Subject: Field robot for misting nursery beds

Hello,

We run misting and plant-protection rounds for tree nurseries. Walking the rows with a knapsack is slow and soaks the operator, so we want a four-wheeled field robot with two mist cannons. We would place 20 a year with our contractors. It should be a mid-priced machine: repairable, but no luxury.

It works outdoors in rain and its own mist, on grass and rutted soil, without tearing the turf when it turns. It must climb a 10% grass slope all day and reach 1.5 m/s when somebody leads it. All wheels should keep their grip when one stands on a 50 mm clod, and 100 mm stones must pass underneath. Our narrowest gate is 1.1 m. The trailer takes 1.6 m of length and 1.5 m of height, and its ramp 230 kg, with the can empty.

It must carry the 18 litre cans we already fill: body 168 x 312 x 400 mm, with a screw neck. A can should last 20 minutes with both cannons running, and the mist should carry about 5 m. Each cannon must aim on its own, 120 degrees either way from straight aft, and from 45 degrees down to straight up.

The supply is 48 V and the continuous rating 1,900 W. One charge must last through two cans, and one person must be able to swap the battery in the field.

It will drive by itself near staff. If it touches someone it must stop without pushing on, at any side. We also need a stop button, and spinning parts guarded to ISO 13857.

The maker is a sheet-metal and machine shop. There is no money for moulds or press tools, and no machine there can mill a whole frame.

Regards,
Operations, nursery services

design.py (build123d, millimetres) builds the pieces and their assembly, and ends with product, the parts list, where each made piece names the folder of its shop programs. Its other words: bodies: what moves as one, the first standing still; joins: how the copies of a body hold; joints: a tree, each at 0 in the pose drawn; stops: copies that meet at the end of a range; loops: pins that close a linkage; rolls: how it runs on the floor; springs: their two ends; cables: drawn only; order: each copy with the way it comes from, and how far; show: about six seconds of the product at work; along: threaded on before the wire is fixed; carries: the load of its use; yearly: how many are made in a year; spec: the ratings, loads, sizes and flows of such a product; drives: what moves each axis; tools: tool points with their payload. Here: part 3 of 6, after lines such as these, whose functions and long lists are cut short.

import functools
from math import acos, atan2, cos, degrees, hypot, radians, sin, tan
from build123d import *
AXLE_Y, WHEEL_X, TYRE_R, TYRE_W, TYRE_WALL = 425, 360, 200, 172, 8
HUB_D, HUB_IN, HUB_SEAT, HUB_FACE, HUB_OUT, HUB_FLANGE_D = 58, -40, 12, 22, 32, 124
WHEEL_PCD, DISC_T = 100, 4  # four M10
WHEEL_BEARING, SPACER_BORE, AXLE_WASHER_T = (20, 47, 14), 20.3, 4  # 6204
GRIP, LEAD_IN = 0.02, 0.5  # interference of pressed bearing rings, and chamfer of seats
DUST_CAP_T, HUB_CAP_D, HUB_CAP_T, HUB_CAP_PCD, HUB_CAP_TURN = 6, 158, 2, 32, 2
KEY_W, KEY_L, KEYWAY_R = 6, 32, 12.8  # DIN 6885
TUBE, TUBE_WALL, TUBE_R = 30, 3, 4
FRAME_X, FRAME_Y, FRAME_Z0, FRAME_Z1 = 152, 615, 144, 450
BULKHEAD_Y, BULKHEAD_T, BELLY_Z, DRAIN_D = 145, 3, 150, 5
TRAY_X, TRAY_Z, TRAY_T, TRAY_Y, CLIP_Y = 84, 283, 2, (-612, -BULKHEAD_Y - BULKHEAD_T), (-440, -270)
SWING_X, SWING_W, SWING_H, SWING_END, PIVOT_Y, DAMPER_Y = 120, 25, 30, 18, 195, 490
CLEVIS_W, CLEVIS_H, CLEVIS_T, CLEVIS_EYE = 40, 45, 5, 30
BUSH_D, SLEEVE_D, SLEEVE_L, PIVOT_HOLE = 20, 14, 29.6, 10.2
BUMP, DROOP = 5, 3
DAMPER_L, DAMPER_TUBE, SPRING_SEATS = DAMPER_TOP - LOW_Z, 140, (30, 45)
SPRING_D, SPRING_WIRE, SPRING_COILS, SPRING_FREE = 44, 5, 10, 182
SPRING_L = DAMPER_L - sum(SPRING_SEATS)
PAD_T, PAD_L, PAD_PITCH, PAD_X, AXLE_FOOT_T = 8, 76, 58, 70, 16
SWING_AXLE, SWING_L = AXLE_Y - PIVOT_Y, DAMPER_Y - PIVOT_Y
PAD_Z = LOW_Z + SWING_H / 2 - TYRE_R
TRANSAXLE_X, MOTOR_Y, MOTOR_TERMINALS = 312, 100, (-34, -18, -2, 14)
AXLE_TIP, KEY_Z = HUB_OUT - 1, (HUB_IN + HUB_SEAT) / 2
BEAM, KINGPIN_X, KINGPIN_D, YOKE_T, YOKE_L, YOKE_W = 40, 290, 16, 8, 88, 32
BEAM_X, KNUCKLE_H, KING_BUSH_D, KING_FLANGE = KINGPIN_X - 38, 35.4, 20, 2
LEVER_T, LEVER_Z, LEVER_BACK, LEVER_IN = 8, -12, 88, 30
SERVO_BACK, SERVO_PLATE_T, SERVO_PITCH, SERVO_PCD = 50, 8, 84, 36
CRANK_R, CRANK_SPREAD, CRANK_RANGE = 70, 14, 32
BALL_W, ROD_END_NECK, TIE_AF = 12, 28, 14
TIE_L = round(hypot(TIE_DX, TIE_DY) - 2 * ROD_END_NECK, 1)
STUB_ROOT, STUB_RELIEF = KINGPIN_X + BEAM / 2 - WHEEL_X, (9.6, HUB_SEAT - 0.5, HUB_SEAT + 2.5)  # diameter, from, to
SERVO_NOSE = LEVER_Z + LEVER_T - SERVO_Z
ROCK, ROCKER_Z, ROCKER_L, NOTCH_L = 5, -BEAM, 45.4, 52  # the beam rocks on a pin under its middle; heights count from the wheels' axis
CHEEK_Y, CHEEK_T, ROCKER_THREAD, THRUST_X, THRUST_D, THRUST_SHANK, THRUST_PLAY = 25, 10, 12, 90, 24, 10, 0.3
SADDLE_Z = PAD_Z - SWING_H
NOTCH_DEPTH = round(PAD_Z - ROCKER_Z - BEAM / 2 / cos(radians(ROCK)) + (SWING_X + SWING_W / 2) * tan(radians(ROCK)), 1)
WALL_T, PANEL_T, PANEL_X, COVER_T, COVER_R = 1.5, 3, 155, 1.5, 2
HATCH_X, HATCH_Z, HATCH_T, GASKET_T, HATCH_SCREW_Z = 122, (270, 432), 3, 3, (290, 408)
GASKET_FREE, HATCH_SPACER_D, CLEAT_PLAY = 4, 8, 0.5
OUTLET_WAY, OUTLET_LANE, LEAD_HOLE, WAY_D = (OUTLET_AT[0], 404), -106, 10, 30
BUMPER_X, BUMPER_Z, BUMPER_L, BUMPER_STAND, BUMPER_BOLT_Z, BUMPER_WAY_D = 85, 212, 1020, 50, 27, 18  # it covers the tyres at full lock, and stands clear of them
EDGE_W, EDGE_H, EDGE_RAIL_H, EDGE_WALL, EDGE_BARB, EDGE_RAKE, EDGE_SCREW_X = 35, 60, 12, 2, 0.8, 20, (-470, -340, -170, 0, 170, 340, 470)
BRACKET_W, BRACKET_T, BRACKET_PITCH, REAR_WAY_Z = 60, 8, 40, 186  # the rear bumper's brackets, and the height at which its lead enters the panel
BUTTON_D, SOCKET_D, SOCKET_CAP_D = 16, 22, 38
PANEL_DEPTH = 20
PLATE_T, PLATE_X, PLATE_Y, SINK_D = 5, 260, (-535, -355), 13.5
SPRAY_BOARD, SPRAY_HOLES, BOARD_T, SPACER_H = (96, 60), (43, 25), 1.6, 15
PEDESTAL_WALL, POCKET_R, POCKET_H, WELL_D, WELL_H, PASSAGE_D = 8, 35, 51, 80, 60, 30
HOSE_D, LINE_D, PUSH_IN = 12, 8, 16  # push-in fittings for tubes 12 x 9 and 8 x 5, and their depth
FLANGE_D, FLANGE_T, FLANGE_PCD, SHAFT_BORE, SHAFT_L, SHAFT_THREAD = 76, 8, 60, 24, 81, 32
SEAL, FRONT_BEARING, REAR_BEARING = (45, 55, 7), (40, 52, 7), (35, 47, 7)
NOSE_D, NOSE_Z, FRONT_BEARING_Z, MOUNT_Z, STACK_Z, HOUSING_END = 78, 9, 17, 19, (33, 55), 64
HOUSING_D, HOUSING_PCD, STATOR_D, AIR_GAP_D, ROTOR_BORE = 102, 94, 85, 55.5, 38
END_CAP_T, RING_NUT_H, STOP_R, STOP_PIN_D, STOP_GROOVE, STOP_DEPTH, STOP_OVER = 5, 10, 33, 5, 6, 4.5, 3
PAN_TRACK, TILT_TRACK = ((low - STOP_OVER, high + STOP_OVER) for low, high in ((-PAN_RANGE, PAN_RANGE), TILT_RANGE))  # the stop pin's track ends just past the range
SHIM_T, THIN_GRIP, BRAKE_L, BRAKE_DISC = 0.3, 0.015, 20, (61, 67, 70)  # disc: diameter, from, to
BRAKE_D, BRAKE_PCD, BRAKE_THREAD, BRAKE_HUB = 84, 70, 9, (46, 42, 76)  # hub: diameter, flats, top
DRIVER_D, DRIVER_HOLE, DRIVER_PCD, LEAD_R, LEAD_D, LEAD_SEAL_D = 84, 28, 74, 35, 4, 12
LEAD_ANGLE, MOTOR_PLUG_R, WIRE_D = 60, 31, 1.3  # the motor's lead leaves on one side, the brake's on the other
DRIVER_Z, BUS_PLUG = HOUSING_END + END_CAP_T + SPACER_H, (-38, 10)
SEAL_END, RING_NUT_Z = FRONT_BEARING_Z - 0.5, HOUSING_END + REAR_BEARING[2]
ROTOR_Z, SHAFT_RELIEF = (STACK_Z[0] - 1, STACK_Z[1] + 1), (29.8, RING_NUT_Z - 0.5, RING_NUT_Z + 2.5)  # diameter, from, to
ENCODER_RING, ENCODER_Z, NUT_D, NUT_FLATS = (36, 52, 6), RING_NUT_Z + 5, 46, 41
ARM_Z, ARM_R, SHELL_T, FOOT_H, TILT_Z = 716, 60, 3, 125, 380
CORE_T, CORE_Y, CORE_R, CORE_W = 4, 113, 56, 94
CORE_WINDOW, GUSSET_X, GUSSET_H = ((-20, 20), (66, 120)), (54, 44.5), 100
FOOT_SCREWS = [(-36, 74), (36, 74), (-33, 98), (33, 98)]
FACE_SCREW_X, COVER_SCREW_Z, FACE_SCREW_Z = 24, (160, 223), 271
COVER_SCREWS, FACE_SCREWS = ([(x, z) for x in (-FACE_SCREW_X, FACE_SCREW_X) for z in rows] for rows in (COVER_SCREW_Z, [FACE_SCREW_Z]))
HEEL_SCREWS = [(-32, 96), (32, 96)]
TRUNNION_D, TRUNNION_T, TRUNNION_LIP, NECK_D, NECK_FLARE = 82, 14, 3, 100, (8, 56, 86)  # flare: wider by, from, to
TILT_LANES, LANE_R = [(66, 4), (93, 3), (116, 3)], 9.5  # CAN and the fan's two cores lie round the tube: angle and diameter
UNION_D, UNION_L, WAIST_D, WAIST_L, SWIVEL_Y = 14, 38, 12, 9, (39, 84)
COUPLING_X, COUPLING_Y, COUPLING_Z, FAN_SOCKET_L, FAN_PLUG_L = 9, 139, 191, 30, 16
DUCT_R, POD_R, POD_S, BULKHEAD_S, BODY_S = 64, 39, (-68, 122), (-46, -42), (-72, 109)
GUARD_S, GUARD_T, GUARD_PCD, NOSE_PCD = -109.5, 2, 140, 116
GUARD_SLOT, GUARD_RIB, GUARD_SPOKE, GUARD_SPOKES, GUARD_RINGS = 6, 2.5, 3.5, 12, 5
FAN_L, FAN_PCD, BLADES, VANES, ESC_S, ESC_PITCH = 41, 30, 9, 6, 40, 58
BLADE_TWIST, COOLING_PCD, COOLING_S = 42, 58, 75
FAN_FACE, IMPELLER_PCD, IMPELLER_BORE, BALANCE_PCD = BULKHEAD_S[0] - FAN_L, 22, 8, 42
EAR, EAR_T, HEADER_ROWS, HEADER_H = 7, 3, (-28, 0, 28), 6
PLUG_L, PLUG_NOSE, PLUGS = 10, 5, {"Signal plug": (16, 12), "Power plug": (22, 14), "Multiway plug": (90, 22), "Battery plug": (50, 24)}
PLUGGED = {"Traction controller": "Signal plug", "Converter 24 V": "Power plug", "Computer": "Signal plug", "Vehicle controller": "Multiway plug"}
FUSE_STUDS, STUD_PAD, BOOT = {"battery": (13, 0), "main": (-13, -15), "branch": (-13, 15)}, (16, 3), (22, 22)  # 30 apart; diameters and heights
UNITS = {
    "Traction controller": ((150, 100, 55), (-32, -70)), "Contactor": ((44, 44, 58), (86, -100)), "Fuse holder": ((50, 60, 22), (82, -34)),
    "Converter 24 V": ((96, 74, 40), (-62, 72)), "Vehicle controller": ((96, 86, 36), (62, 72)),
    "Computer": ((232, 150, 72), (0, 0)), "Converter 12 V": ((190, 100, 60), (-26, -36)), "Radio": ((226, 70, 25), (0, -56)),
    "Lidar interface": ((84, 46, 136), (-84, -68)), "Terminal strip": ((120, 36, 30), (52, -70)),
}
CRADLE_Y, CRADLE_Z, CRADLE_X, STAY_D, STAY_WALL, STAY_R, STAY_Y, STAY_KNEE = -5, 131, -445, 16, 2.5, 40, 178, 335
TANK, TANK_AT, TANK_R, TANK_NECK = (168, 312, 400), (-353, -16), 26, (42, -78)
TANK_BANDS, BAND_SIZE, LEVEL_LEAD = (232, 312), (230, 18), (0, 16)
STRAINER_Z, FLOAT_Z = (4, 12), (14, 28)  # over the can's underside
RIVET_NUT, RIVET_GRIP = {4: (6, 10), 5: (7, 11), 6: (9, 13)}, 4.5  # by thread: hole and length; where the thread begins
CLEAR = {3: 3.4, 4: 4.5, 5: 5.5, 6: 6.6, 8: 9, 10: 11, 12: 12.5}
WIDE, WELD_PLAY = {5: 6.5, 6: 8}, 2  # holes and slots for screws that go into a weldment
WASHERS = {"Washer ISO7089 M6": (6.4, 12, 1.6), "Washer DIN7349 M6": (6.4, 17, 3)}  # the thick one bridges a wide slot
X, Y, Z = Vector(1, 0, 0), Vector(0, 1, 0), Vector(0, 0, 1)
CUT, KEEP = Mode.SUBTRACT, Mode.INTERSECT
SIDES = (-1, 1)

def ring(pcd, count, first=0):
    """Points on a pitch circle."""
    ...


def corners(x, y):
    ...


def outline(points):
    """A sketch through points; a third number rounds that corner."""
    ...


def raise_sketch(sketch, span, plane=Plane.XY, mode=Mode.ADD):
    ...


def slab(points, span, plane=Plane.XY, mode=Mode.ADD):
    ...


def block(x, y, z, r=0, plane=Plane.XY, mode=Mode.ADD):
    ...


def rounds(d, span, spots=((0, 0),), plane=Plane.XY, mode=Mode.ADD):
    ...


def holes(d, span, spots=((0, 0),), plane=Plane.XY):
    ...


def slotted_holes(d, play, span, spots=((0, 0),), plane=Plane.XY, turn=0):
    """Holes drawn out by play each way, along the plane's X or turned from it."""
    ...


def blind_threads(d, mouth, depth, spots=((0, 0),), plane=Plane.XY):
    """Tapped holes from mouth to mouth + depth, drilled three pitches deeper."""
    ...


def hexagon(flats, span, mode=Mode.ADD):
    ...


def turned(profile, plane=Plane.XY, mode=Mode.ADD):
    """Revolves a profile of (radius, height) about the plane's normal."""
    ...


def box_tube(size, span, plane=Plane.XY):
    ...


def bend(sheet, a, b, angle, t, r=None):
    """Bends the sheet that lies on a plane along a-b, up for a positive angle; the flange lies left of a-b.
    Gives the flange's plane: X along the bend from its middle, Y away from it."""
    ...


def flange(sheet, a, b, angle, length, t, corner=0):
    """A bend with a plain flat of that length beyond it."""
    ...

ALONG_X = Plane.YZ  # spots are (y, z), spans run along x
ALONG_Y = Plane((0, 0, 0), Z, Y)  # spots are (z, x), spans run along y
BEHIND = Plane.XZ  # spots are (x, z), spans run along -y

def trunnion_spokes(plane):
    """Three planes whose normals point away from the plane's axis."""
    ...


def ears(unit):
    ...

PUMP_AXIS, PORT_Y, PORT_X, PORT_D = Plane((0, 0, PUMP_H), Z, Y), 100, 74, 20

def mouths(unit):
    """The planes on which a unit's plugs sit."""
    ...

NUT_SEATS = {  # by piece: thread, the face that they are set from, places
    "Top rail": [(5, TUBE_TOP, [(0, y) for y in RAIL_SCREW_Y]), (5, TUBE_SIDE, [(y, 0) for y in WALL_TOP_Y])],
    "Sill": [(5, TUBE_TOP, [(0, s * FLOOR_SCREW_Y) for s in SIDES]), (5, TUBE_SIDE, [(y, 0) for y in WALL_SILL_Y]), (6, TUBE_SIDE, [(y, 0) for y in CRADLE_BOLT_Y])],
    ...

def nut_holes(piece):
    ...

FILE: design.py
# Bumpers. Z points out of the end panel. The front one's lead runs inside the right stub.


def make_bumper_foot():
    with BuildPart() as plate:
        block((-25, 25), (-BUMPER_BOLT_Z - 13, BUMPER_BOLT_Z + 13), (0, PLATE_T), 5)
        slotted_holes(CLEAR[6], WELD_PLAY, (0, PLATE_T), [(0, s * BUMPER_BOLT_Z) for s in SIDES])
        holes(BUMPER_WAY_D, (0, PLATE_T))
    return plate.part


def make_bumper_bracket():
    """Welded under the rear beam and screwed up under the frame. Z points down, and Y aft from the rear panel."""
    with BuildPart() as plate:
        block((-BRACKET_W / 2, BRACKET_W / 2), (-PANEL_T - TUBE, BUMPER_STAND + TUBE - 4), (0, BRACKET_T), 5)
        slotted_holes(CLEAR[6], WELD_PLAY, (0, BRACKET_T), [(k * BRACKET_PITCH / 2, -PANEL_T - TUBE / 2) for k in SIDES])
    return plate.part


def make_bumper_stub():
    with BuildPart() as stub:
        box_tube(TUBE, (PLATE_T, BUMPER_STAND))
    return stub.part


def make_bumper_beam():
    with BuildPart() as beam:
        box_tube(TUBE, (-BUMPER_L / 2, BUMPER_L / 2), ALONG_X)
        nut_holes("Bumper beam")
        holes(LEAD_HOLE, (-TUBE / 2, TUBE / 2), [(-BUMPER_X, 0)])
    return beam.part


def make_beam_plug():
    half = TUBE / 2 - TUBE_WALL + 0.2
    with BuildPart() as plug:
        block((-TUBE / 2, TUBE / 2), (-TUBE / 2, TUBE / 2), (0, 3), TUBE_R)
        block((-half, half), (-half, half), (-12, 0), 1.5)
    return plug.part


def make_bumper_rail():
    inner = EDGE_W / 2 - EDGE_WALL
    half = [(EDGE_W / 2, 0), (EDGE_W / 2, EDGE_RAIL_H), (inner - EDGE_BARB, EDGE_RAIL_H), (inner - EDGE_BARB, EDGE_RAIL_H - EDGE_WALL), (inner, EDGE_RAIL_H - EDGE_WALL), (inner, EDGE_WALL)]
    with BuildPart() as rail:
        slab(half + [(-y, z) for y, z in half[::-1]], (-BUMPER_L / 2, BUMPER_L / 2), ALONG_X)
        holes(WIDE[5], (0, EDGE_WALL), [(x, 0) for x in EDGE_SCREW_X])
        holes(BUMPER_WAY_D, (0, EDGE_WALL), [(-BUMPER_X, 0)])
    return rail.part


def make_bumper():
    """A hollow rubber edge whose foot clips into the rail. It opens its contact after 5, and gives 35 more; it is drawn solid."""
    inner, catch, end = EDGE_W / 2 - EDGE_WALL, EDGE_RAIL_H - EDGE_WALL, BUMPER_L / 2
    neck = inner - EDGE_BARB
    half = [(neck - 1.5, catch - 4), (inner, catch), (neck, catch), (neck, EDGE_RAIL_H), (EDGE_W / 2, EDGE_RAIL_H), (EDGE_W / 2, EDGE_H, 16)]
    with BuildPart() as edge:
        slab(half + [(-p[0], *p[1:]) for p in half[::-1]], (-end, end), ALONG_X)
        slab([(-end, 0), (end, 0), (end, EDGE_RAIL_H), (end - EDGE_RAKE, EDGE_H), (EDGE_RAKE - end, EDGE_H), (-end, EDGE_RAIL_H)], (-EDGE_W, EDGE_W), BEHIND, KEEP)
    return edge.part


def make_sonar():
    with BuildPart() as sonar:
        turned([(0, -PANEL_DEPTH), (SOCKET_D / 2, -PANEL_DEPTH), (SOCKET_D / 2, 0), (15, 0), (13, 4), (8, 4), (8, 3), (0, 3)])
    return sonar.part


# Suspension

PAD_SCREWS = corners(SWING_X, PAD_PITCH / 2)


def damper_stroke(angle):
    """How much shorter the damper is when the swing arm has risen by that angle."""
    a = radians(angle)
    return DAMPER_L - hypot(DAMPER_L - SWING_L * sin(a), SWING_L * (1 - cos(a)))


def seat_for_bush(d, length, plane=Plane.XY):
    """A reamed hole with a lead-in at each end."""
    end = [(d / 2, length / 2 - LEAD_IN), (d / 2 + LEAD_IN, length / 2), (0, length / 2)]
    turned(end + [(r, -z) for r, z in end[::-1]], plane, CUT)


def make_swing_arm():
    """In front it lies the other way up, and its notch stops the rocking beam."""
    with BuildPart() as arm:
        block((-SWING_W / 2, SWING_W / 2), (-SWING_END, SWING_L + SWING_END), (-SWING_H / 2, SWING_H / 2))
        for y in (0, SWING_L):
            seat_for_bush(BUSH_D, SWING_W, Plane((0, y, 0), Y, X))
        blind_threads(8, SWING_H / 2, -17, [(0, SWING_AXLE + s * PAD_PITCH / 2) for s in SIDES])
        block((-SWING_W, SWING_W), (SWING_AXLE - NOTCH_L / 2, SWING_AXLE + NOTCH_L / 2), (-SWING_H / 2, NOTCH_DEPTH - SWING_H / 2), mode=CUT)
    return arm.part


def make_pivot_bush():
    with BuildPart() as bush:
        turned([(SLEEVE_D / 2 + 0.03, -SWING_W / 2), (BUSH_D / 2, -SWING_W / 2), (BUSH_D / 2, SWING_W / 2), (SLEEVE_D / 2 + 0.03, SWING_W / 2)], ALONG_X)
    return bush.part


def make_pivot_sleeve():
    """It slides between a fork's ears, which the bolt then draws onto it."""
    half, collar = SLEEVE_L / 2, SWING_W / 2 + 0.1
    with BuildPart() as sleeve:
        rounds(SLEEVE_D, (-half, half), plane=ALONG_X)
        for s in SIDES:
            rounds(BUSH_D - 1, sorted((s * collar, s * half)), plane=ALONG_X)
        holes(PIVOT_HOLE, (-half, half), plane=ALONG_X)
    return sleeve.part


def make_damper_body():
    seat = SPRING_SEATS[0]
    with BuildPart() as body:
        turned([(0, -10), (9, -10), (9, 5 - seat), (SPRING_D / 2 + 1, 5 - seat), (SPRING_D / 2 + 1, -seat), (13, -seat), (13, -DAMPER_TUBE), (5.05, -DAMPER_TUBE),
                (5.05, 6 - DAMPER_TUBE), (10, 6 - DAMPER_TUBE), (10, -50), (0, -50)])
        rounds(28, (-SWING_W / 2, SWING_W / 2), plane=ALONG_X)
        holes(BUSH_D, (-SWING_W / 2, SWING_W / 2), plane=ALONG_X)
    return body.part


def make_damper_rod():
    """Piston, rod, bump stop, spring seat and fork."""
    piston, stop = 6 - DAMPER_TUBE - damper_stroke(-DROOP), -DAMPER_TUBE - damper_stroke(BUMP)
    seat, half = SPRING_SEATS[1] - DAMPER_L, CLEVIS_W / 2
    with BuildPart() as rod:
        turned([(0, piston + 8), (9.95, piston + 8), (9.95, piston), (5, piston), (5, stop), (12, stop), (12, seat), (SPRING_D / 2 + 1, seat), (SPRING_D / 2 + 1, seat - 6), (0, seat - 6)])
        slab([(-11, seat - 5), (-11, -DAMPER_L - 12, 8), (11, -DAMPER_L - 12, 8), (11, seat - 5)], (-half, half), ALONG_X)
        block((CLEVIS_T - half, half - CLEVIS_T), (-12, 12), (-DAMPER_L - 13, 28 - DAMPER_L), mode=CUT)
        holes(PIVOT_HOLE, (-half, half), [(0, -DAMPER_L)], ALONG_X)
    return rod.part


def make_damper_spring():
    r, rise = (SPRING_D - SPRING_WIRE) / 2, SPRING_L - SPRING_WIRE
    with BuildPart() as spring:
        path = Edge.make_helix(rise / SPRING_COILS, rise, r, (0, 0, SPRING_WIRE / 2))
        with BuildSketch(Plane(path @ 0, z_dir=path % 0)):
            Circle(SPRING_WIRE / 2)
        sweep(path=path, is_frenet=True)
    return spring.part


# Rear axle


def make_transaxle():
    """Axle tubes, differential case, motor and parking brake."""
    with BuildPart() as axle:
        rounds(BEAM, (-TRANSAXLE_X, TRANSAXLE_X), plane=ALONG_X)
        with BuildSketch() as case:
            with Locations((MOTOR_Y / 2, 0)):
                SlotCenterToCenter(MOTOR_Y, 100)
        raise_sketch(case.sketch, (-95, -45), ALONG_X)
        turned([(0, -45), (46, -45), (30, 10), (0, 10)], ALONG_X)
        rounds(96, (-45, 62), [(MOTOR_Y, 0)], ALONG_X)
        rounds(80, (62, 98), [(MOTOR_Y, 0)], ALONG_X)
        block((MOTOR_TERMINALS[0] - 8, MOTOR_TERMINALS[-1] + 8), (MOTOR_Y + 40, MOTOR_Y + 58), (-14, 14), 3)
        for s in SIDES:
            rounds(54, sorted((s * (TRANSAXLE_X - 30), s * TRANSAXLE_X)), plane=ALONG_X)
            x = (s * SWING_X - SWING_W / 2, s * SWING_X + SWING_W / 2)
            block(x, (-PAD_L / 2, PAD_L / 2), (PAD_Z, PAD_Z + AXLE_FOOT_T), 4)
            block(x, (-16, 16), (PAD_Z, -10))
            holes(WHEEL_BEARING[0] + 0.06, sorted((s * 100, s * TRANSAXLE_X)), plane=ALONG_X)
        holes(CLEAR[8], (PAD_Z, PAD_Z + AXLE_FOOT_T), PAD_SCREWS)
    return axle.part


def key_sketch():
    with BuildSketch() as sketch:
        with Locations((0, KEY_Z)):
            SlotOverall(KEY_L, KEY_W, rotation=90)
    return sketch.sketch


def make_half_shaft():
    r, root = WHEEL_BEARING[0] / 2 - 0.01, 105 - WHEEL_X
    with BuildPart() as shaft:
        turned([(0, root), (r, root), (r, TRANSAXLE_X - WHEEL_X + 0.2), (14, TRANSAXLE_X - WHEEL_X + 0.2), (14, HUB_IN), (r, HUB_IN), (r, HUB_SEAT - 1), (6, HUB_SEAT - 1), (6, AXLE_TIP), (0, AXLE_TIP)])
        raise_sketch(key_sketch(), (6.5, 11), ALONG_X, CUT)
    return shaft.part


def make_key():
    with BuildPart() as key:
        raise_sketch(key_sketch(), (6.5, 6.5 + KEY_W), ALONG_X)
    return key.part


def hub(inside):
    r, flange_r = HUB_D / 2, HUB_FLANGE_D / 2
    turned(inside + [(r - 0.5, HUB_OUT), (r, HUB_OUT - 0.5), (r, HUB_FACE), (flange_r - 0.5, HUB_FACE), (flange_r, HUB_FACE - 0.5), (flange_r, HUB_SEAT), (r + 3, HUB_SEAT),
                     (r, HUB_SEAT - 3), (r, HUB_IN + 1), (r - 1, HUB_IN)])
    holes(10, (HUB_SEAT, HUB_FACE), ring(WHEEL_PCD, 4, 45))


def make_rear_hub():
    bore, seat = WHEEL_BEARING[0] / 2, WHEEL_BEARING[1] / 2
    with BuildPart() as part:
        hub([(bore + 0.5, HUB_IN), (bore, HUB_IN + 0.5), (bore, HUB_SEAT), (seat, HUB_SEAT), (seat, HUB_OUT - 0.5), (seat + 0.5, HUB_OUT)])
        block((0, KEYWAY_R), (-KEY_W / 2, KEY_W / 2), (HUB_IN, HUB_SEAT), mode=CUT)
    return part.part


def make_front_hub():
    d, w = WHEEL_BEARING[1] - GRIP, WHEEL_BEARING[2]
    with BuildPart() as part:
        hub([(d / 2 + 0.5, HUB_IN), (d / 2, HUB_IN + 0.5), (d / 2, HUB_IN + w), (21, HUB_IN + w), (21, HUB_SEAT - w), (d / 2, HUB_SEAT - w), (d / 2, HUB_OUT - 0.5), (d / 2 + 0.5, HUB_OUT)])
    return part.part


def make_hub_spacer():
    w = WHEEL_BEARING[2]
    with BuildPart() as spacer:
        rounds(27, (HUB_IN + w, HUB_SEAT - w))
        holes(SPACER_BORE, (HUB_IN + w, HUB_SEAT - w))
    return spacer.part


def make_dust_cap():
    r, top = WHEEL_BEARING[1] / 2 + 0.03, HUB_OUT + DUST_CAP_T
    with BuildPart() as cap:
        turned([(0, HUB_OUT + 1), (20, HUB_OUT + 1), (20, HUB_OUT - 10), (r - 0.5, HUB_OUT - 10), (r, HUB_OUT - 9), (r, HUB_OUT), (HUB_D / 2 - 0.5, HUB_OUT), (HUB_D / 2 - 0.5, top - 0.5), (HUB_D / 2 - 1, top), (0, top)])
        holes(4, (HUB_OUT, top), ring(HUB_CAP_PCD, 3))
    return cap.part


# Front axle and steering

def make_axle_beam():
    with BuildPart() as beam:
        box_tube(BEAM, (-BEAM_X, BEAM_X), ALONG_X)
    return beam.part


def make_axle_pad():
    with BuildPart() as pad:
        block((PAD_X - SWING_X, SWING_W / 2), (-PAD_L / 2 - 3, PAD_L / 2 + 3), (0, PAD_T), 4)
        holes(CLEAR[8], (0, PAD_T), [(0, s * PAD_PITCH / 2) for s in SIDES])
    return pad.part


def make_rocker_block():
    with BuildPart() as rocker:
        block((-BEAM / 2, BEAM / 2), (-BEAM / 2, BEAM / 2), (-ROCKER_L / 2, ROCKER_L / 2))
        seat_for_bush(KING_BUSH_D, ROCKER_L)
    return rocker.part


def cheek(hole):
    """Two of them carry the rocker pin from pad to pad; their ears guide the beam when a wheel meets a kerb."""
    edge = SWING_X - SWING_W / 2 - 0.5
    half = [(40, ROCKER_Z - 22, 20), (PAD_X, SADDLE_Z), (edge, SADDLE_Z), (edge, 16, 8), (THRUST_X - 16, 16, 8), (50, ROCKER_Z + 16, 15)]
    with BuildPart() as plate:
        slab(half + [(-p[0], *p[1:]) for p in half[::-1]], (0, CHEEK_T))
        holes(hole, (0, CHEEK_T), [(0, ROCKER_Z)])
        holes(THRUST_SHANK, (0, CHEEK_T), [(s * THRUST_X, 0) for s in SIDES])
    return plate.part


def make_front_cheek():
    return cheek(KINGPIN_D)


def make_rear_cheek():
    return cheek(ROCKER_THREAD)


def make_thrust_button():
    r, head = THRUST_SHANK / 2 + 0.04, CHEEK_Y - BEAM / 2 - THRUST_PLAY
    with BuildPart() as button:
        turned([(0, -8), (r - 0.5, -8), (r, -7), (r, 0), (THRUST_D / 2, 0), (THRUST_D / 2, head - 1), (THRUST_D / 2 - 2, head), (0, head)])
    return button.part


def yoke(hole):
    with BuildPart() as plate:
        rounds(YOKE_W, (0, YOKE_T))
        block((YOKE_W / 2 - YOKE_L, 0), (-YOKE_W / 2, YOKE_W / 2), (0, YOKE_T))
        holes(hole, (0, YOKE_T))
    return plate.part


def make_upper_yoke():
    return yoke(KINGPIN_D)


def make_lower_yoke():
    return yoke(12)


def make_servo_plate():
    with BuildPart() as plate:
        block((-52, 52), (-52, SERVO_BACK + 14), (0, SERVO_PLATE_T), 6)
        holes(54, (0, SERVO_PLATE_T))
        holes(6, (0, SERVO_PLATE_T), corners(SERVO_PITCH / 2, SERVO_PITCH / 2))
    return plate.part


def make_knuckle_block():
    with BuildPart() as knuckle:
        block((-BEAM / 2, BEAM / 2), (-BEAM / 2, BEAM / 2), (-KNUCKLE_H / 2, KNUCKLE_H / 2))
        seat_for_bush(KING_BUSH_D, KNUCKLE_H)
    return knuckle.part


def make_stub_axle():
    r, (neck, shoulder, start) = WHEEL_BEARING[0] / 2, STUB_RELIEF
    with BuildPart() as stub:
        turned([(0, STUB_ROOT), (13.5, STUB_ROOT), (13.5, HUB_IN), (r, HUB_IN), (r, shoulder - 0.5), (r - 0.5, shoulder), (neck / 2, shoulder), (neck / 2, start), (6, start),
                (6, AXLE_TIP - 1.2), (4.8, AXLE_TIP), (0, AXLE_TIP)])
    return stub.part


def make_steering_lever():
    with BuildPart() as lever:
        slab([(-9, -BEAM / 2), (-LEVER_IN - 16, -LEVER_BACK - 12, 10), (11 - LEVER_IN, -LEVER_BACK - 12, 10), (17, -BEAM / 2)], (0, LEVER_T))
        holes(8.2, (0, LEVER_T), [(-LEVER_IN, -LEVER_BACK)])
    return lever.part


def shoulder_screw(low, length):
    with BuildPart() as pin:
        top = low + length
        turned([(0, low - 18), (6, low - 18), (6, low), (KINGPIN_D / 2 - 0.02, low), (KINGPIN_D / 2 - 0.02, top), (12, top), (12, top + 11), (0, top + 11)])
        hexagon(8, (top + 5, top + 11), CUT)
    return pin.part


def make_kingpin():
    return shoulder_screw(-BEAM / 2, 50)


def make_rocker_pin():
    return shoulder_screw(-CHEEK_Y, 2 * CHEEK_Y + CHEEK_T)


def make_kingpin_bush():
    with BuildPart() as bush:
        turned([(KINGPIN_D / 2 + 0.01, -14), (KING_BUSH_D / 2, -14), (KING_BUSH_D / 2, 0), (12, 0), (12, KING_FLANGE), (KINGPIN_D / 2 + 0.01, KING_FLANGE)])
    return bush.part


def make_servo_case():
    with BuildPart() as case:
        block((-50, 50), (-50, 50), (0, 6), 6)
        rounds(80, (6, 62))
        block((-31, 31), (-31, 31), (62, 132), 8)
        block((-12, 12), (-38, -31), (104, 124))
        holes(40.1, (0, 20))
        holes(CLEAR[6], (0, 6), corners(SERVO_PITCH / 2, SERVO_PITCH / 2))
    return case.part


def make_servo_output():
    with BuildPart() as output:
        turned([(0, SERVO_NOSE - 4), (8, SERVO_NOSE - 4), (8, SERVO_NOSE), (24, SERVO_NOSE), (24, -0.2), (20, -0.2), (20, 19), (0, 19)])
        holes(5, (SERVO_NOSE, SERVO_NOSE + 12), ring(SERVO_PCD, 6))
    return output.part


def make_steering_crank():
    with BuildPart() as crank:
        rounds(56, (0, LEVER_T))
        slab([(-27, -6), (-27, -CRANK_R - 12, 10), (27, -CRANK_R - 12, 10), (27, -6)], (0, LEVER_T))
        holes(16.2, (0, LEVER_T))
        holes(CLEAR[5], (0, LEVER_T), ring(SERVO_PCD, 6))
        holes(8.2, (0, LEVER_T), [(s * CRANK_SPREAD, -CRANK_R) for s in SIDES])
    return crank.part


def make_tie_rod():
    with BuildPart() as rod:
        hexagon(TIE_AF, (0, TIE_L))
        blind_threads(8, 0, 20)
        blind_threads(8, TIE_L, -20)
    return rod.part


def make_rod_end():
    with BuildPart() as end:
        rounds(24, (-4.5, 4.5))
        rounds(8, (10, 42), plane=ALONG_X)
        Sphere(8.03, mode=CUT)
    return end.part


def make_rod_end_ball():
    with BuildPart() as ball:
        Sphere(8)
        rounds(20, (-BALL_W / 2, BALL_W / 2), mode=KEEP)
        holes(8.1, (-BALL_W / 2, BALL_W / 2))
    return ball.part


# Joint actuator

MOUNT_SCREWS, CAP_SCREWS, FLANGE_SCREWS = ring(HOUSING_PCD, 6, 30), ring(HOUSING_PCD, 4, 45), ring(FLANGE_PCD, 6, 30)
DRIVER_SCREWS, BRAKE_SCREWS, (BRAKE_LEAD_AT, LEAD_AT, _) = ring(DRIVER_PCD, 3), ring(BRAKE_PCD, 3, 30), ring(2 * LEAD_R, 3, -LEAD_ANGLE)


def joint_housing(end, stops):
    seal, seat, bore, shoulder = SEAL[1] / 2, (FRONT_BEARING[1] - THIN_GRIP) / 2, STATOR_D / 2, FRONT_BEARING_Z + FRONT_BEARING[2]
    r, nose = HOUSING_D / 2, NOSE_D / 2 - 0.05
    with BuildPart() as housing:
        turned([(seal + 0.5, NOSE_Z), (nose - 0.5, NOSE_Z), (nose, NOSE_Z + 0.5), (nose, MOUNT_Z), (r - 0.5, MOUNT_Z), (r, MOUNT_Z + 0.5), (r, end),
                (bore + 0.5, end), (bore, end - 0.5), (bore, STACK_Z[0]), (bore - 1.5, STACK_Z[0]), (bore - 1.5, shoulder + 2), (seat - 1.5, shoulder + 2),
                (seat - 1.5, shoulder), (seat, shoulder), (seat, SEAL_END + 0.4), (seat + 0.4, SEAL_END), (seal, SEAL_END), (seal, NOSE_Z + 0.5)])
        with BuildSketch() as track:
            SlotArc(Edge.make_circle(STOP_R, Plane.XY, *stops), STOP_GROOVE)
        raise_sketch(track.sketch, (NOSE_Z, NOSE_Z + STOP_DEPTH), mode=CUT)
        blind_threads(4, MOUNT_Z, 9, MOUNT_SCREWS)
        blind_threads(4, end, -9, CAP_SCREWS)
    return housing.part

def make_joint_housing():
    return joint_housing(HOUSING_END, TILT_TRACK)


def make_pan_housing():
    return joint_housing(HOUSING_END + BRAKE_L, PAN_TRACK)


def joint_cap(leads):
    seat, spigot, r, top = (REAR_BEARING[1] - THIN_GRIP) / 2, STATOR_D / 2 - 0.04, HOUSING_D / 2, HOUSING_END + END_CAP_T
    with BuildPart() as cap:
        turned([(seat - 1.5, HOUSING_END - 2), (spigot - 0.4, HOUSING_END - 2), (spigot, HOUSING_END - 1.6), (spigot, HOUSING_END), (r, HOUSING_END), (r, top - 0.4), (r - 0.4, top),
                (seat + 4.5, top), (seat + 4.5, RING_NUT_Z), (seat + 0.4, RING_NUT_Z), (seat, RING_NUT_Z - 0.4), (seat, HOUSING_END), (seat - 1.5, HOUSING_END)])
        holes(CLEAR[4], (HOUSING_END, top), CAP_SCREWS)
        holes(3, (HOUSING_END - 2, top), DRIVER_SCREWS)
        holes(LEAD_SEAL_D, (HOUSING_END - 2, top), leads)  # a lead's plug, 8 x 6 in section, passes end on
    return cap.part


def make_joint_cap():
    return joint_cap([LEAD_AT])


def make_pan_cap():
    """The brake hangs under it, so that it seats on the housing alone."""
    with BuildPart() as cap:
        add(joint_cap([LEAD_AT, BRAKE_LEAD_AT]))
        holes(CLEAR[4], (HOUSING_END - 2, HOUSING_END + END_CAP_T), BRAKE_SCREWS)
    return cap.part


def make_lead_seal():
    """A split rubber plug round a lead's sleeve."""
    r, low = LEAD_SEAL_D / 2 + 0.7, -END_CAP_T - 1.5
    with BuildPart() as seal:
        turned([(LEAD_D / 2, low), (r - 1.2, low), (r, low + 1.5), (r, 0), (r + 0.2, 0), (r + 0.2, 1.5), (LEAD_D / 2, 1.5)])
    return seal.part


def joint_shaft(longer):
    """The front bearing slides on and is bonded: its thin rings would jam if both were pressed."""
    bore, r, land, front, rear = SHAFT_BORE / 2, FLANGE_D / 2 - 0.02, SEAL[0] / 2, (FRONT_BEARING[0] - 0.025) / 2, REAR_BEARING[0] / 2
    rotor, thread, neck = ROTOR_BORE / 2 - 0.025, SHAFT_THREAD / 2, SHAFT_RELIEF[0]
    shoulder, relief, start, end = (z + longer for z in (HOUSING_END - SHIM_T, *SHAFT_RELIEF[1:], SHAFT_L))
    with BuildPart() as shaft:
        turned([(bore + 1, 0), (r - 0.5, 0), (r, 0.5), (r, FLANGE_T), (land, FLANGE_T), (land, FRONT_BEARING_Z - 1.5), (land - 1, FRONT_BEARING_Z), (front, FRONT_BEARING_Z),
                (front, ROTOR_Z[0] - 1), (front - 0.4, ROTOR_Z[0]), (rotor, ROTOR_Z[0]), (rotor, shoulder - 0.4), (rotor - 0.4, shoulder), (rear, shoulder), (rear, relief - 0.5), (rear - 0.5, relief),
                (neck / 2, relief), (neck / 2, start), (thread, start), (thread, end - 1), (thread - 1, end), (bore + 1, end), (bore, end - 1), (bore, 1)])
        holes(4, (0, FLANGE_T), FLANGE_SCREWS)
        holes(STOP_PIN_D, (0, FLANGE_T), [(STOP_R, 0)])
    return shaft.part


def make_joint_shaft():
    return joint_shaft(0)


def make_pan_shaft():
    return joint_shaft(BRAKE_L)


def make_ring_nut():
    """Clamps the rear bearing, and carries the encoder's magnet."""
    z, seat = RING_NUT_Z, ENCODER_RING[0] / 2 - 0.025
    with BuildPart() as nut:
        turned([(SHAFT_THREAD / 2, z), (19.2, z), (19.2, z + 1), (NUT_D / 2, z + 1), (NUT_D / 2, ENCODER_Z), (seat, ENCODER_Z), (seat, z + RING_NUT_H - 0.4), (seat - 0.4, z + RING_NUT_H), (SHAFT_THREAD / 2, z + RING_NUT_H)])
        block((-NUT_FLATS / 2, NUT_FLATS / 2), (-NUT_D, NUT_D), (z, z + RING_NUT_H), mode=KEEP)
    return nut.part


def sleeve(bore, d, span, edge=0):
    with BuildPart() as part:
        rounds(d, span)
        holes(bore, span)
        if edge:
            chamfer(part.edges().filter_by(GeomType.CIRCLE), edge)
    return part.part


def make_shim():
    """Picked at assembly, so that the clamped bearings run without play."""
    return sleeve(REAR_BEARING[0] + 0.8, ROTOR_BORE + 0.6, (HOUSING_END - SHIM_T, HOUSING_END))


def make_encoder_ring():
    return sleeve(*ENCODER_RING[:2], (ENCODER_Z, ENCODER_Z + ENCODER_RING[2]), 0.3)


def make_stator():
    (z0, z1), bore = STACK_Z, AIR_GAP_D / 2 + 0.25
    with BuildPart() as stator:
        turned([(bore, z0), (bore + 1, z0), (bore + 1, z0 - 6, 3), (40.5, z0 - 6, 3), (40.5, z0), (STATOR_D / 2 - 0.025, z0, 0.5), (STATOR_D / 2 - 0.025, z1), (40.5, z1), (40.5, z1 + 6, 3),
                (bore + 1, z1 + 6, 3), (bore + 1, z1), (bore, z1)])
    return stator.part


def make_rotor():
    return sleeve(ROTOR_BORE, AIR_GAP_D - 0.5, ROTOR_Z, 0.3)


BRAKE_TOP = HOUSING_END + BRAKE_L - 2


def make_brake_stator():
    """Coil, springs and pressure plate, screwed to the cap; it stays 3 clear of the motor's winding."""
    (d, z0, z1), r, bore = BRAKE_DISC, BRAKE_D / 2, BRAKE_HUB[0] / 2 + 1
    with BuildPart() as brake:
        turned([(bore, HOUSING_END), (r, HOUSING_END), (r, BRAKE_TOP), (bore, BRAKE_TOP), (bore, z1 + 0.1), (d / 2 + 0.5, z1 + 0.1), (d / 2 + 0.5, z0 - 0.1), (bore, z0 - 0.1)])
        block((LEAD_R - 3.5, STATOR_D), (-6, 6), (HOUSING_END, BRAKE_TOP), 2, Plane.XY.rotated((0, 0, LEAD_ANGLE)), CUT)  # for the motor's lead
        holes(4, (BRAKE_TOP - BRAKE_THREAD, BRAKE_TOP), BRAKE_SCREWS)
    return brake.part


def hub_section(span, play=0, mode=Mode.ADD):
    d, flats, _ = BRAKE_HUB
    with BuildSketch() as section:
        Circle(d / 2 + play)
        Rectangle(flats + 2 * play, 2 * d, mode=KEEP)
    raise_sketch(section.sketch, span, mode=mode)


def make_brake_hub():
    span = (ROTOR_Z[1], BRAKE_HUB[2])
    with BuildPart() as hub:
        hub_section(span)
        chamfer(hub.faces().sort_by(Axis.Z)[-1].edges(), 0.8)
        holes(ROTOR_BORE, span)
    return hub.part


def make_brake_rotor():
    """The friction disc slides on the hub's flats, and finds its own place in the brake."""
    d, *span = BRAKE_DISC
    with BuildPart() as disc:
        rounds(d, span)
        hub_section(span, 0.05, CUT)
    return disc.part


def make_lip_seal():
    bore, r, w = SEAL[0] / 2, SEAL[1] / 2, SEAL[2]
    with BuildPart() as seal:
        turned([(r, 0), (r, w, 0.5), (r - 1.2, w), (r - 1.2, 1.5), (bore + 2, 1.5), (bore + 1.5, 5), (bore, 5), (bore, 4), (bore + 1, 0)])
    return seal.part


def make_inner_ring(size):
    bore, d, w = size
    return sleeve(bore, bore + 0.32 * (d - bore), (0, w), 0.3)


def make_outer_ring(size):
    bore, d, w = size
    return sleeve(bore + 0.32 * (d - bore) + 0.5, d, (0, w), 0.3)


def make_driver_board():
    with BuildPart() as board:
        rounds(DRIVER_D, (0, BOARD_T))
        holes(DRIVER_HOLE, (0, BOARD_T))
        holes(3.2, (0, BOARD_T), DRIVER_SCREWS)
        holes(3, (0, BOARD_T), [(BUS_PLUG[0] + 4.6, s * BUS_PLUG[1]) for s in SIDES])  # pegs of the bus sockets
    return board.part


def make_spray_board():
    l, w = SPRAY_BOARD
    with BuildPart() as board:
        block((-l / 2, l / 2), (-w / 2, w / 2), (0, BOARD_T))
        holes(3.2, (0, BOARD_T), corners(*SPRAY_HOLES))
    return board.part


# Inside the arm and the barrel

def make_arm_core():
    """An L of sheet that carries both actuators; two flanges stiffen the upright."""
    t, half, web = CORE_T, CORE_W / 2, Plane((0, CORE_Y + CORE_T, 0), X, -Y)
    with BuildPart() as core:
        block((-half, half), (2 * t, TILT_Z), (0, t), plane=web)
        rounds(2 * CORE_R, (0, t), [(0, TILT_Z)], web)
        bend(web, (half, 2 * t), (-half, 2 * t), 90, t)
        slab([(-half, CORE_Y - t), (-CORE_R, 0), (CORE_R, 0), (half, CORE_Y - t)], (0, t))
        rounds(2 * CORE_R, (0, t))
        for s in SIDES:
            flange(web, *[(s * half, TILT_Z - 65), (s * half, 45)][::s], -90, 22, t, 5)
        holes(NOSE_D + 0.2, (0, t))
        holes(NOSE_D + 0.2, (0, t), [(0, TILT_Z)], web)
        holes(CLEAR[4], (0, t), [(-y, x) for x, y in MOUNT_SCREWS] + FOOT_SCREWS)
        holes(CLEAR[4], (0, t), [(y, TILT_Z + x) for x, y in MOUNT_SCREWS] + COVER_SCREWS + FACE_SCREWS + HEEL_SCREWS, web)
        block(*CORE_WINDOW, (0, t), 8, web, CUT)
    return core.part


def make_arm_gusset():
    """Two of them carry a push on the barrel past the core's bend, to the pan housing's screws."""
    length = CORE_Y - 0.2
    with BuildPart() as gusset:
        slab([(0, 0), (length - 6, 0), (length, 6), (length, GUSSET_H), (length - 15, GUSSET_H, 8), (20, 40, 20), (0, 14, 4)], (0, CORE_T))
    return gusset.part


def make_edge_trim():
    (x0, x1), (z0, z1) = CORE_WINDOW
    with BuildPart() as trim:
        for more, span, mode in ((0, (0, CORE_T), Mode.ADD), (1.5, (-1, 0), Mode.ADD), (1.5, (CORE_T, CORE_T + 1), Mode.ADD), (-1.2, (-1, CORE_T + 1), CUT)):
            block((x0 - more, x1 + more), (z0 - more, z1 + more), span, 8 + more, mode=mode)
    return trim.part


def make_line_clip():
    """The face shell's screws hold it behind the core. Its jaws take the tube's union and the fan's socket, where the barrel is coupled on."""
    back, bore, z = CORE_Y + CORE_T, WAIST_D + 0.1, (COUPLING_Z - WAIST_L / 2 + 0.5, COUPLING_Z + WAIST_L / 2 - 0.5)
    jaws = [(s * COUPLING_X, COUPLING_Y) for s in SIDES]
    with BuildPart() as clip:
        block((FACE_SCREW_Z - 6, FACE_SCREW_Z + 6), (-FACE_SCREW_X - 6, FACE_SCREW_X + 6), (back, back + 9), 5, ALONG_Y)
        block((-COUPLING_X - 5, COUPLING_X + 5), (back, back + SHELL_T), (z[0], FACE_SCREW_Z))
        rounds(bore + 3.2, z, jaws)
        for x, y in jaws:
            block((x - 2, x + 2), (back, y), z)
            slab([(x - 5.5, y), (x + 5.5, y), (x + 5.5, y + 3.2), (x + 8, y + 8), (x - 8, y + 8), (x - 5.5, y + 3.2)], z, mode=CUT)
        holes(bore, z, jaws)
        holes(5, (-back - 9, -back), FACE_SCREWS, BEHIND)
    return clip.part


TRUNNION_SPOKES = trunnion_spokes(Plane.XY.offset(-TRUNNION_T / 2))


def make_trunnion():
    r, seat, bore = TRUNNION_D / 2, FLANGE_D / 2, PASSAGE_D / 2
    with BuildPart() as trunnion:
        turned([(bore + 1, -TRUNNION_T), (r - 1, -TRUNNION_T), (r, 1 - TRUNNION_T), (r, TRUNNION_LIP), (seat + 0.4, TRUNNION_LIP), (seat, TRUNNION_LIP - 0.4), (seat, 0), (bore, 0), (bore, 1 - TRUNNION_T)])
        holes(CLEAR[4], (-TRUNNION_T, 0), FLANGE_SCREWS)
        holes(STOP_PIN_D + 0.2, (-TRUNNION_T, 0), [(STOP_R, 0)])
        for spoke in TRUNNION_SPOKES:
            blind_threads(4, r, -9, plane=spoke)
    return trunnion.part


def make_bore_seal():
    """Squeezed into the trunnion round the leads, it keeps the pod's wet air out of the arm. Its middle hole is greased, and turns on the tube."""
    r = PASSAGE_D / 2 + 1.3
    with BuildPart() as seal:
        turned([(LINE_D / 2, 1 - TRUNNION_T), (r, 1 - TRUNNION_T), (r, -3), (r - 2, -1), (LINE_D / 2, -1)])
        for angle, d in TILT_LANES:
            holes(d, (-TRUNNION_T, 0), ring(2 * LANE_R, 1, angle))
    return seal.part


def make_fan_stator():
    s = BULKHEAD_S[0]
    with BuildPart() as stator:
        turned([(0, s), (25, s), (25, s - 8), (21, s - 8), (21, FAN_FACE + 9), (4.03, FAN_FACE + 9), (4.03, s - 2), (0, s - 2)])
        holes(3, (s - 7, s), ring(FAN_PCD, 4, 45))
    return stator.part


def make_fan_rotor():
    s, nose = BULKHEAD_S[0], IMPELLER_BORE / 2 - 0.005
    with BuildPart() as rotor:
        turned([(0, s - 3), (4, s - 3), (4, FAN_FACE + 8), (21.5, FAN_FACE + 8), (21.5, s - 9), (25, s - 9), (25, FAN_FACE), (nose, FAN_FACE), (nose, FAN_FACE - 6), (0, FAN_FACE - 6)])
        holes(3, (FAN_FACE, FAN_FACE + 7), ring(IMPELLER_PCD, 4))
    return rotor.part


def make_impeller():
    """A reamed bore centres it; it is balanced on its motor to ISO 21940 G6.3, with putty in the pockets and inside the rim."""
    s, rim = FAN_FACE, POD_S[0] - 2
    with BuildPart() as impeller:
        root = outline([(POD_R - 2, -2.4), (DUCT_R - 1.2, -2), (DUCT_R - 1.2, 2), (POD_R - 2, 2.4)]).face()
        blade = Solid.extrude_linear_with_rotation(Pos(0, 0, s - 2) * root, (0, 0, 0), (0, 0, rim - s), BLADE_TWIST)
        turned([(IMPELLER_BORE / 2, s), (POD_R - 3, s), (POD_R - 3, rim), (POD_R, rim), (POD_R, s - 10, 7), (17, s - 10), (17, s - 4), (IMPELLER_BORE / 2, s - 4)])
        add([blade.rotate(Axis.Z, k * 360 / BLADES) for k in range(BLADES)])
        holes(CLEAR[3], (s - 4, s), ring(IMPELLER_PCD, 4))
        holes(6.5, (s - 10, s), ring(COOLING_PCD - 1, BLADES))
        holes(4, (s - 10, s - 4), ring(BALANCE_PCD, BLADES, 180 / BLADES))
    return impeller.part


def make_fan_guard():
    """Slots of 6 keep a finger out (ISO 13857); the spokes hold each rib to a span that bears a push of 100 N."""
    sector = 360 / GUARD_SPOKES
    with BuildPart() as guard:
        rounds(150, (0, GUARD_T))
        with BuildSketch() as slots:
            for k in range(GUARD_RINGS):
                r = DUCT_R - 0.5 - GUARD_SLOT / 2 - k * (GUARD_SLOT + GUARD_RIB)
                gap = degrees((GUARD_SLOT + GUARD_SPOKE) / 2 / r)
                for start in (45 + n * sector for n in range(GUARD_SPOKES)):
                    SlotArc(Edge.make_circle(r, Plane.XY, start + gap, start + sector - gap), GUARD_SLOT)
        raise_sketch(slots.sketch, (0, GUARD_T), mode=CUT)
        holes(CLEAR[4], (0, GUARD_T), ring(GUARD_PCD, 4, 45))
    return guard.part


def make_fan_controller():
    with BuildPart() as esc:
        block((-33, 33), (-5, 5), (0, EAR_T), 4)
        block((-23, 23), (-18, 6), (0, 18), 3)
        holes(CLEAR[3], (0, EAR_T), ring(ESC_PITCH, 2))
    return esc.part


# Fasteners and small standard parts

HEADS = {"ISO4762": {3: (5.5, 3), 4: (7, 4), 5: (8.5, 5), 6: (10, 6), 8: (13, 8)}, "ISO7380": {3: (5.7, 1.65), 4: (7.6, 2.2), 5: (9.5, 2.75), 6: (10.5, 3.3)}}
NUTS = {("ISO10511", 4): (7, 3.2, 5), ("ISO10511", 5): (8, 4.7, 6.2), ("ISO10511", 6): (10, 5.2, 7), ("ISO10511", 8): (13, 6.8, 9.2), ("ISO10511", 10): (16, 8.4, 11.4),
        ("ISO10511", 12): (18, 10.8, 14.4), ("ISO4035", 8): (13, 4, 4), ("ISO4035", 12): (18, 6, 6), ("ISO4035", 16): (24, 8, 8), ("panel", BUTTON_D): (19, 3, 3), ("panel", SOCKET_D): (27, 4, 4)}


def make_screw(standard, d, length):
    shank = [(0, -length), (d * 0.38, -length), (d / 2, d * 0.12 - length)]
    with BuildPart() as screw:
        if standard == "ISO4017":
            turned(shank + [(d / 2, 0), (0, 0)])
            hexagon(1.6 * d, (0, 0.64 * d))
        elif standard == "ISO10642":
            turned(shank + [(d / 2, -0.62 * d), (1.12 * d, 0), (0, 0)])
            hexagon(d * 0.65, (-0.4 * d, 0), CUT)
        else:
            head, h = HEADS[standard][d]
            top = [(head / 2, h * 0.9), (head * 0.45, h)] if standard == "ISO4762" else [(head / 2, h * 0.15), (head * 0.42, h * 0.6), (head * 0.25, h)]
            turned(shank + [(d / 2, 0), (head / 2, 0)] + top + [(0, h)])
            hexagon(d * (0.78 if standard == "ISO4762" else 0.6), (h * 0.45, h), CUT)
    return screw.part


def make_nut(standard, d):
    flats, body, height = NUTS[standard, d]
    with BuildPart() as nut:
        hexagon(flats, (0, body))
        rounds(flats * 0.9, (0, height))
        holes(d, (0, height))
    return nut.part


def make_axle_washer():
    return sleeve(12.5, 28, (0, AXLE_WASHER_T))


def make_washer(name):
    bore, d, t = WASHERS[name]
    return sleeve(bore, d, (0, t))


def make_grommet(hole, t):
    """Sits in a hole of a wall that lies from -t to 0."""
    r, bore = hole / 2, hole / 2 - (1.25 if hole < 20 else 2.5)
    with BuildPart() as grommet:
        turned([(bore, 2), (r + 2, 2, 1), (r + 2, 0), (r, 0), (r, -t), (r + 1, -t), (r, -t - 1.5), (bore, -t - 1.5)])
    return grommet.part


def make_hatch_spacer():
    return sleeve(CLEAR[4], HATCH_SPACER_D, (0, GASKET_T))


def make_loom_clip():
    with BuildPart() as clip:
        block((15, 85), (-11, 0), (-6, 6), 1, BEHIND)
        block((17, 83), (-9.5, -2), (-6, 6), 1, BEHIND, CUT)
    return clip.part


def make_tube_plug():
    r = STAY_D / 2 - STAY_WALL + 0.2
    with BuildPart() as plug:
        turned([(0, 4), (STAY_D / 2, 4, 2), (STAY_D / 2, 0), (r, 0), (r, -11), (r - 1, -12), (0, -12)])
    return plug.part


def make_insert(d, length):
    return sleeve(d, d + 1, (-length, 0))


def make_stop_pin():
    r = (STOP_PIN_D + GRIP) / 2
    with BuildPart() as pin:
        turned([(0, 0), (r - 0.3, 0), (r, 0.5), (r, 15.5), (r - 0.3, 16), (0, 16)])
    return pin.part


def make_board_spacer():
    with BuildPart() as spacer:
        hexagon(5.5, (0, SPACER_H))
        rounds(3, (-6, 0))
        holes(3, (SPACER_H - 7, SPACER_H))
    return spacer.part


def make_slot_nut():
    with BuildPart() as nut:
        half = [(3.9, -0.5), (3.9, -2.5), (7.8, -2.5), (7.8, -5), (6.5, -6.3)]
        slab(half + [(-x, z) for x, z in half[::-1]], (-9, 9), BEHIND)
        holes(6, (-6.3, 0))
    return nut.part


def make_gland():
    with BuildPart() as gland:
        turned([(0, -8), (8, -8), (8, 0), (7.6, 0), (7.6, 5.5), (10.6, 5.5), (10.6, 20), (7.6, 25), (0, 25)])
        hexagon(19, (0, 3.5))
        holes(9.5, (-8, 25))
    return gland.part


def make_canister_cap():
    """A vented cap with a push-in socket on top and a dip tube that ends in a flat strainer. The float just above it trips at a level of 21, with 0.9 l left."""
    (mouth, top), float_z = ([z - TANK[2] for z in span] for span in (STRAINER_Z, FLOAT_Z))
    with BuildPart() as cap:
        turned([(0, 14 + PUSH_IN), (PORT_D / 2, 14 + PUSH_IN), (PORT_D / 2, 13), (22, 13, 2), (22, 1), (19, 1), (19, 10), (6, 10), (6, top), (15, top), (15, mouth), (0, mouth)])
        rounds(24, float_z)  # drawn fast on its tube
        rounds(7, (13, 19), [LEVEL_LEAD])
        holes(9, (mouth, 14))
        holes(HOSE_D, (14, 14 + PUSH_IN))
        holes(1.5, (10, 13), [(13, 0)])
    return cap.part


# Where each copy goes, on which body, and in what order. Screws and nuts with no nylon ring, the ring nuts too, go in with threadlocker.

PLACES, BODIES, JOINS, ORDER, STANDARD = {}, {"frame": []}, [], [], {}
FLIP = Rot(180, 0, 0)


def facing(origin, z, x):
    return Plane(origin, x, z).location


def toward(place, way):
    """A direction of a placed frame, in the robot's frame."""
    return [round(v, 5) for v in (place * Pos(way)).position - place.position]


def point(place, *at):
    return [round(v, 3) for v in (place * Pos(*at)).position]


def put(piece, place, body="frame"):
    PLACES.setdefault(piece, []).append(place)
    name = f"{piece}-{len(PLACES[piece])}"
    BODIES.setdefault(body, []).append(name)
    return name


def step(steps, copies, way=None, travel=0, frame=Pos()):
    """way: where the copies come from, or a list of straight moves outward from their place."""
    entry = {"put": [copies] if isinstance(copies, str) else list(copies)}
    if isinstance(way, list):
        entry["path"] = [toward(frame, move) for move in way]
    elif way is not None:
        entry.update({"from": toward(frame, way), "travel": travel})
    steps.append(entry)


def fit(steps, piece, place, way=None, travel=0, body="frame", **joins):
    """Puts one copy in from a way of its own frame, and joins it: weld=[...], press=[...]."""
    name = put(piece, place, body)
    step(steps, name, way, travel, place)
    JOINS.extend([name, other, kind] for kind, others in joins.items() for other in others)
    return name


def group(name):
    ORDER.append({"group": name, "steps": []})
    return ORDER[-1]["steps"]


def screws(steps, size, frame, spots=((0, 0),), z=0, body="frame", under=False):
    """Screws with their heads at z of the frame, driven from above it or from under it."""
    piece, length = "Screw " + size, float(size.split("x")[1])
    STANDARD[piece] = size
    names = [put(piece, frame * Pos(x, y, z) * (FLIP if under else Pos()), body) for x, y in spots]
    step(steps, names, -Z if under else Z, length + 2, frame)
    return names


def nut(steps, size, place, travel, body="frame", way=Z):
    STANDARD["Nut " + size] = size
    return fit(steps, "Nut " + size, place, way, travel, body)


def washers(steps, frame, spots, z=0, name="Washer ISO7089 M6"):
    """Gives the height of their tops."""
    step(steps, [put(name, frame * Pos(x, y, z)) for x, y in spots], Z, 16, frame)
    return z + WASHERS[name][2]


def washered_screws(steps, size, frame, spots, z=0, **washer):
    return screws(steps, size, frame, spots, washers(steps, frame, spots, z, **washer))


def inserts(steps, size, frame, spots, z, host, body, under=False):
    STANDARD["Insert " + size] = "INSERT " + size
    names = [put("Insert " + size, frame * Pos(x, y, z) * (FLIP if under else Pos()), body) for x, y in spots]
    step(steps, names, -Z if under else Z, 8, frame)
    JOINS.extend([name, host, "press"] for name in names)  # knurled, and melted in


def rivet_nuts(steps, host, unused=()):
    """They are set once the piece is coated."""
    piece, n = host.rsplit("-", 1)
    for d, face, spots in NUT_SEATS[piece]:
        frame = PLACES[piece][int(n) - 1] * face.location
        names = [put(f"Rivet nut M{d}", frame * Pos(*at)) for at in spots if at not in unused]
        if names:
            step(steps, names, Z, RIVET_NUT[d][1] + 1, frame)
        JOINS.extend([name, host, "crimp"] for name in names)


def bearing(steps, kind, place, way, travel, shaft, housing):
    """shaft, housing: the bodies of its inner and its outer ring."""
    rings = [put(f"{kind} inner ring", place, shaft), put(f"{kind} outer ring", place, housing)]
    step(steps, rings, way, travel, place)
    return rings


def unit(steps, name, frame):
    place = frame * Pos(*UNITS[name][1])
    case = fit(steps, name, place, Z, 150)
    screws(steps, "ISO7380 M4x12", frame, ears(name), EAR_T)
    for at in FUSE_STUDS.values() if name == "Fuse holder" else ():
        fit(steps, "Stud boot", place * Pos(*at, UNITS[name][0][2]), Z, 25, press=[case])
    for mouth in mouths(name) if name in PLUGGED else ():
        fit(steps, PLUGGED[name], place * mouth.location, Z if mouth.z_dir.Z > 0.5 else [Z * (PLUG_NOSE + 2), Y * 90], 12, press=[case])


def on_spacers(steps, board, frame, spots, z, body="frame"):
    step(steps, [put("Board spacer", frame * Pos(x, y, z), body) for x, y in spots], Z, 10, frame)
    name = fit(steps, board, frame * Pos(0, 0, z + SPACER_H), Z, 20, body)
    screws(steps, "ISO7380 M3x6", frame, spots, z + SPACER_H + BOARD_T, body)
    return name


ENDS = {"rear": -1, "front": 1}
HANDS = {"left": -1, "right": 1}
REAR, FRONT = facing((0, -FRAME_Y, 0), -Y, X), facing((0, FRAME_Y, 0), Y, -X)
BULKHEADS = {"Rear": facing((0, TRAY_Y[1], 0), Y, -X), "Front": facing((0, BULKHEAD_Y, 0), Y, -X)}
AXLES = {end: Pos(0, e * AXLE_Y, TYRE_R) for end, e in ENDS.items()}
ROCKER = AXLES["front"] * facing((0, 0, ROCKER_Z), Y, X)
WHEELS = {(end, hand): facing((s * WHEEL_X, e * AXLE_Y, TYRE_R), X * s, Y) for end, e in ENDS.items() for hand, s in HANDS.items()}
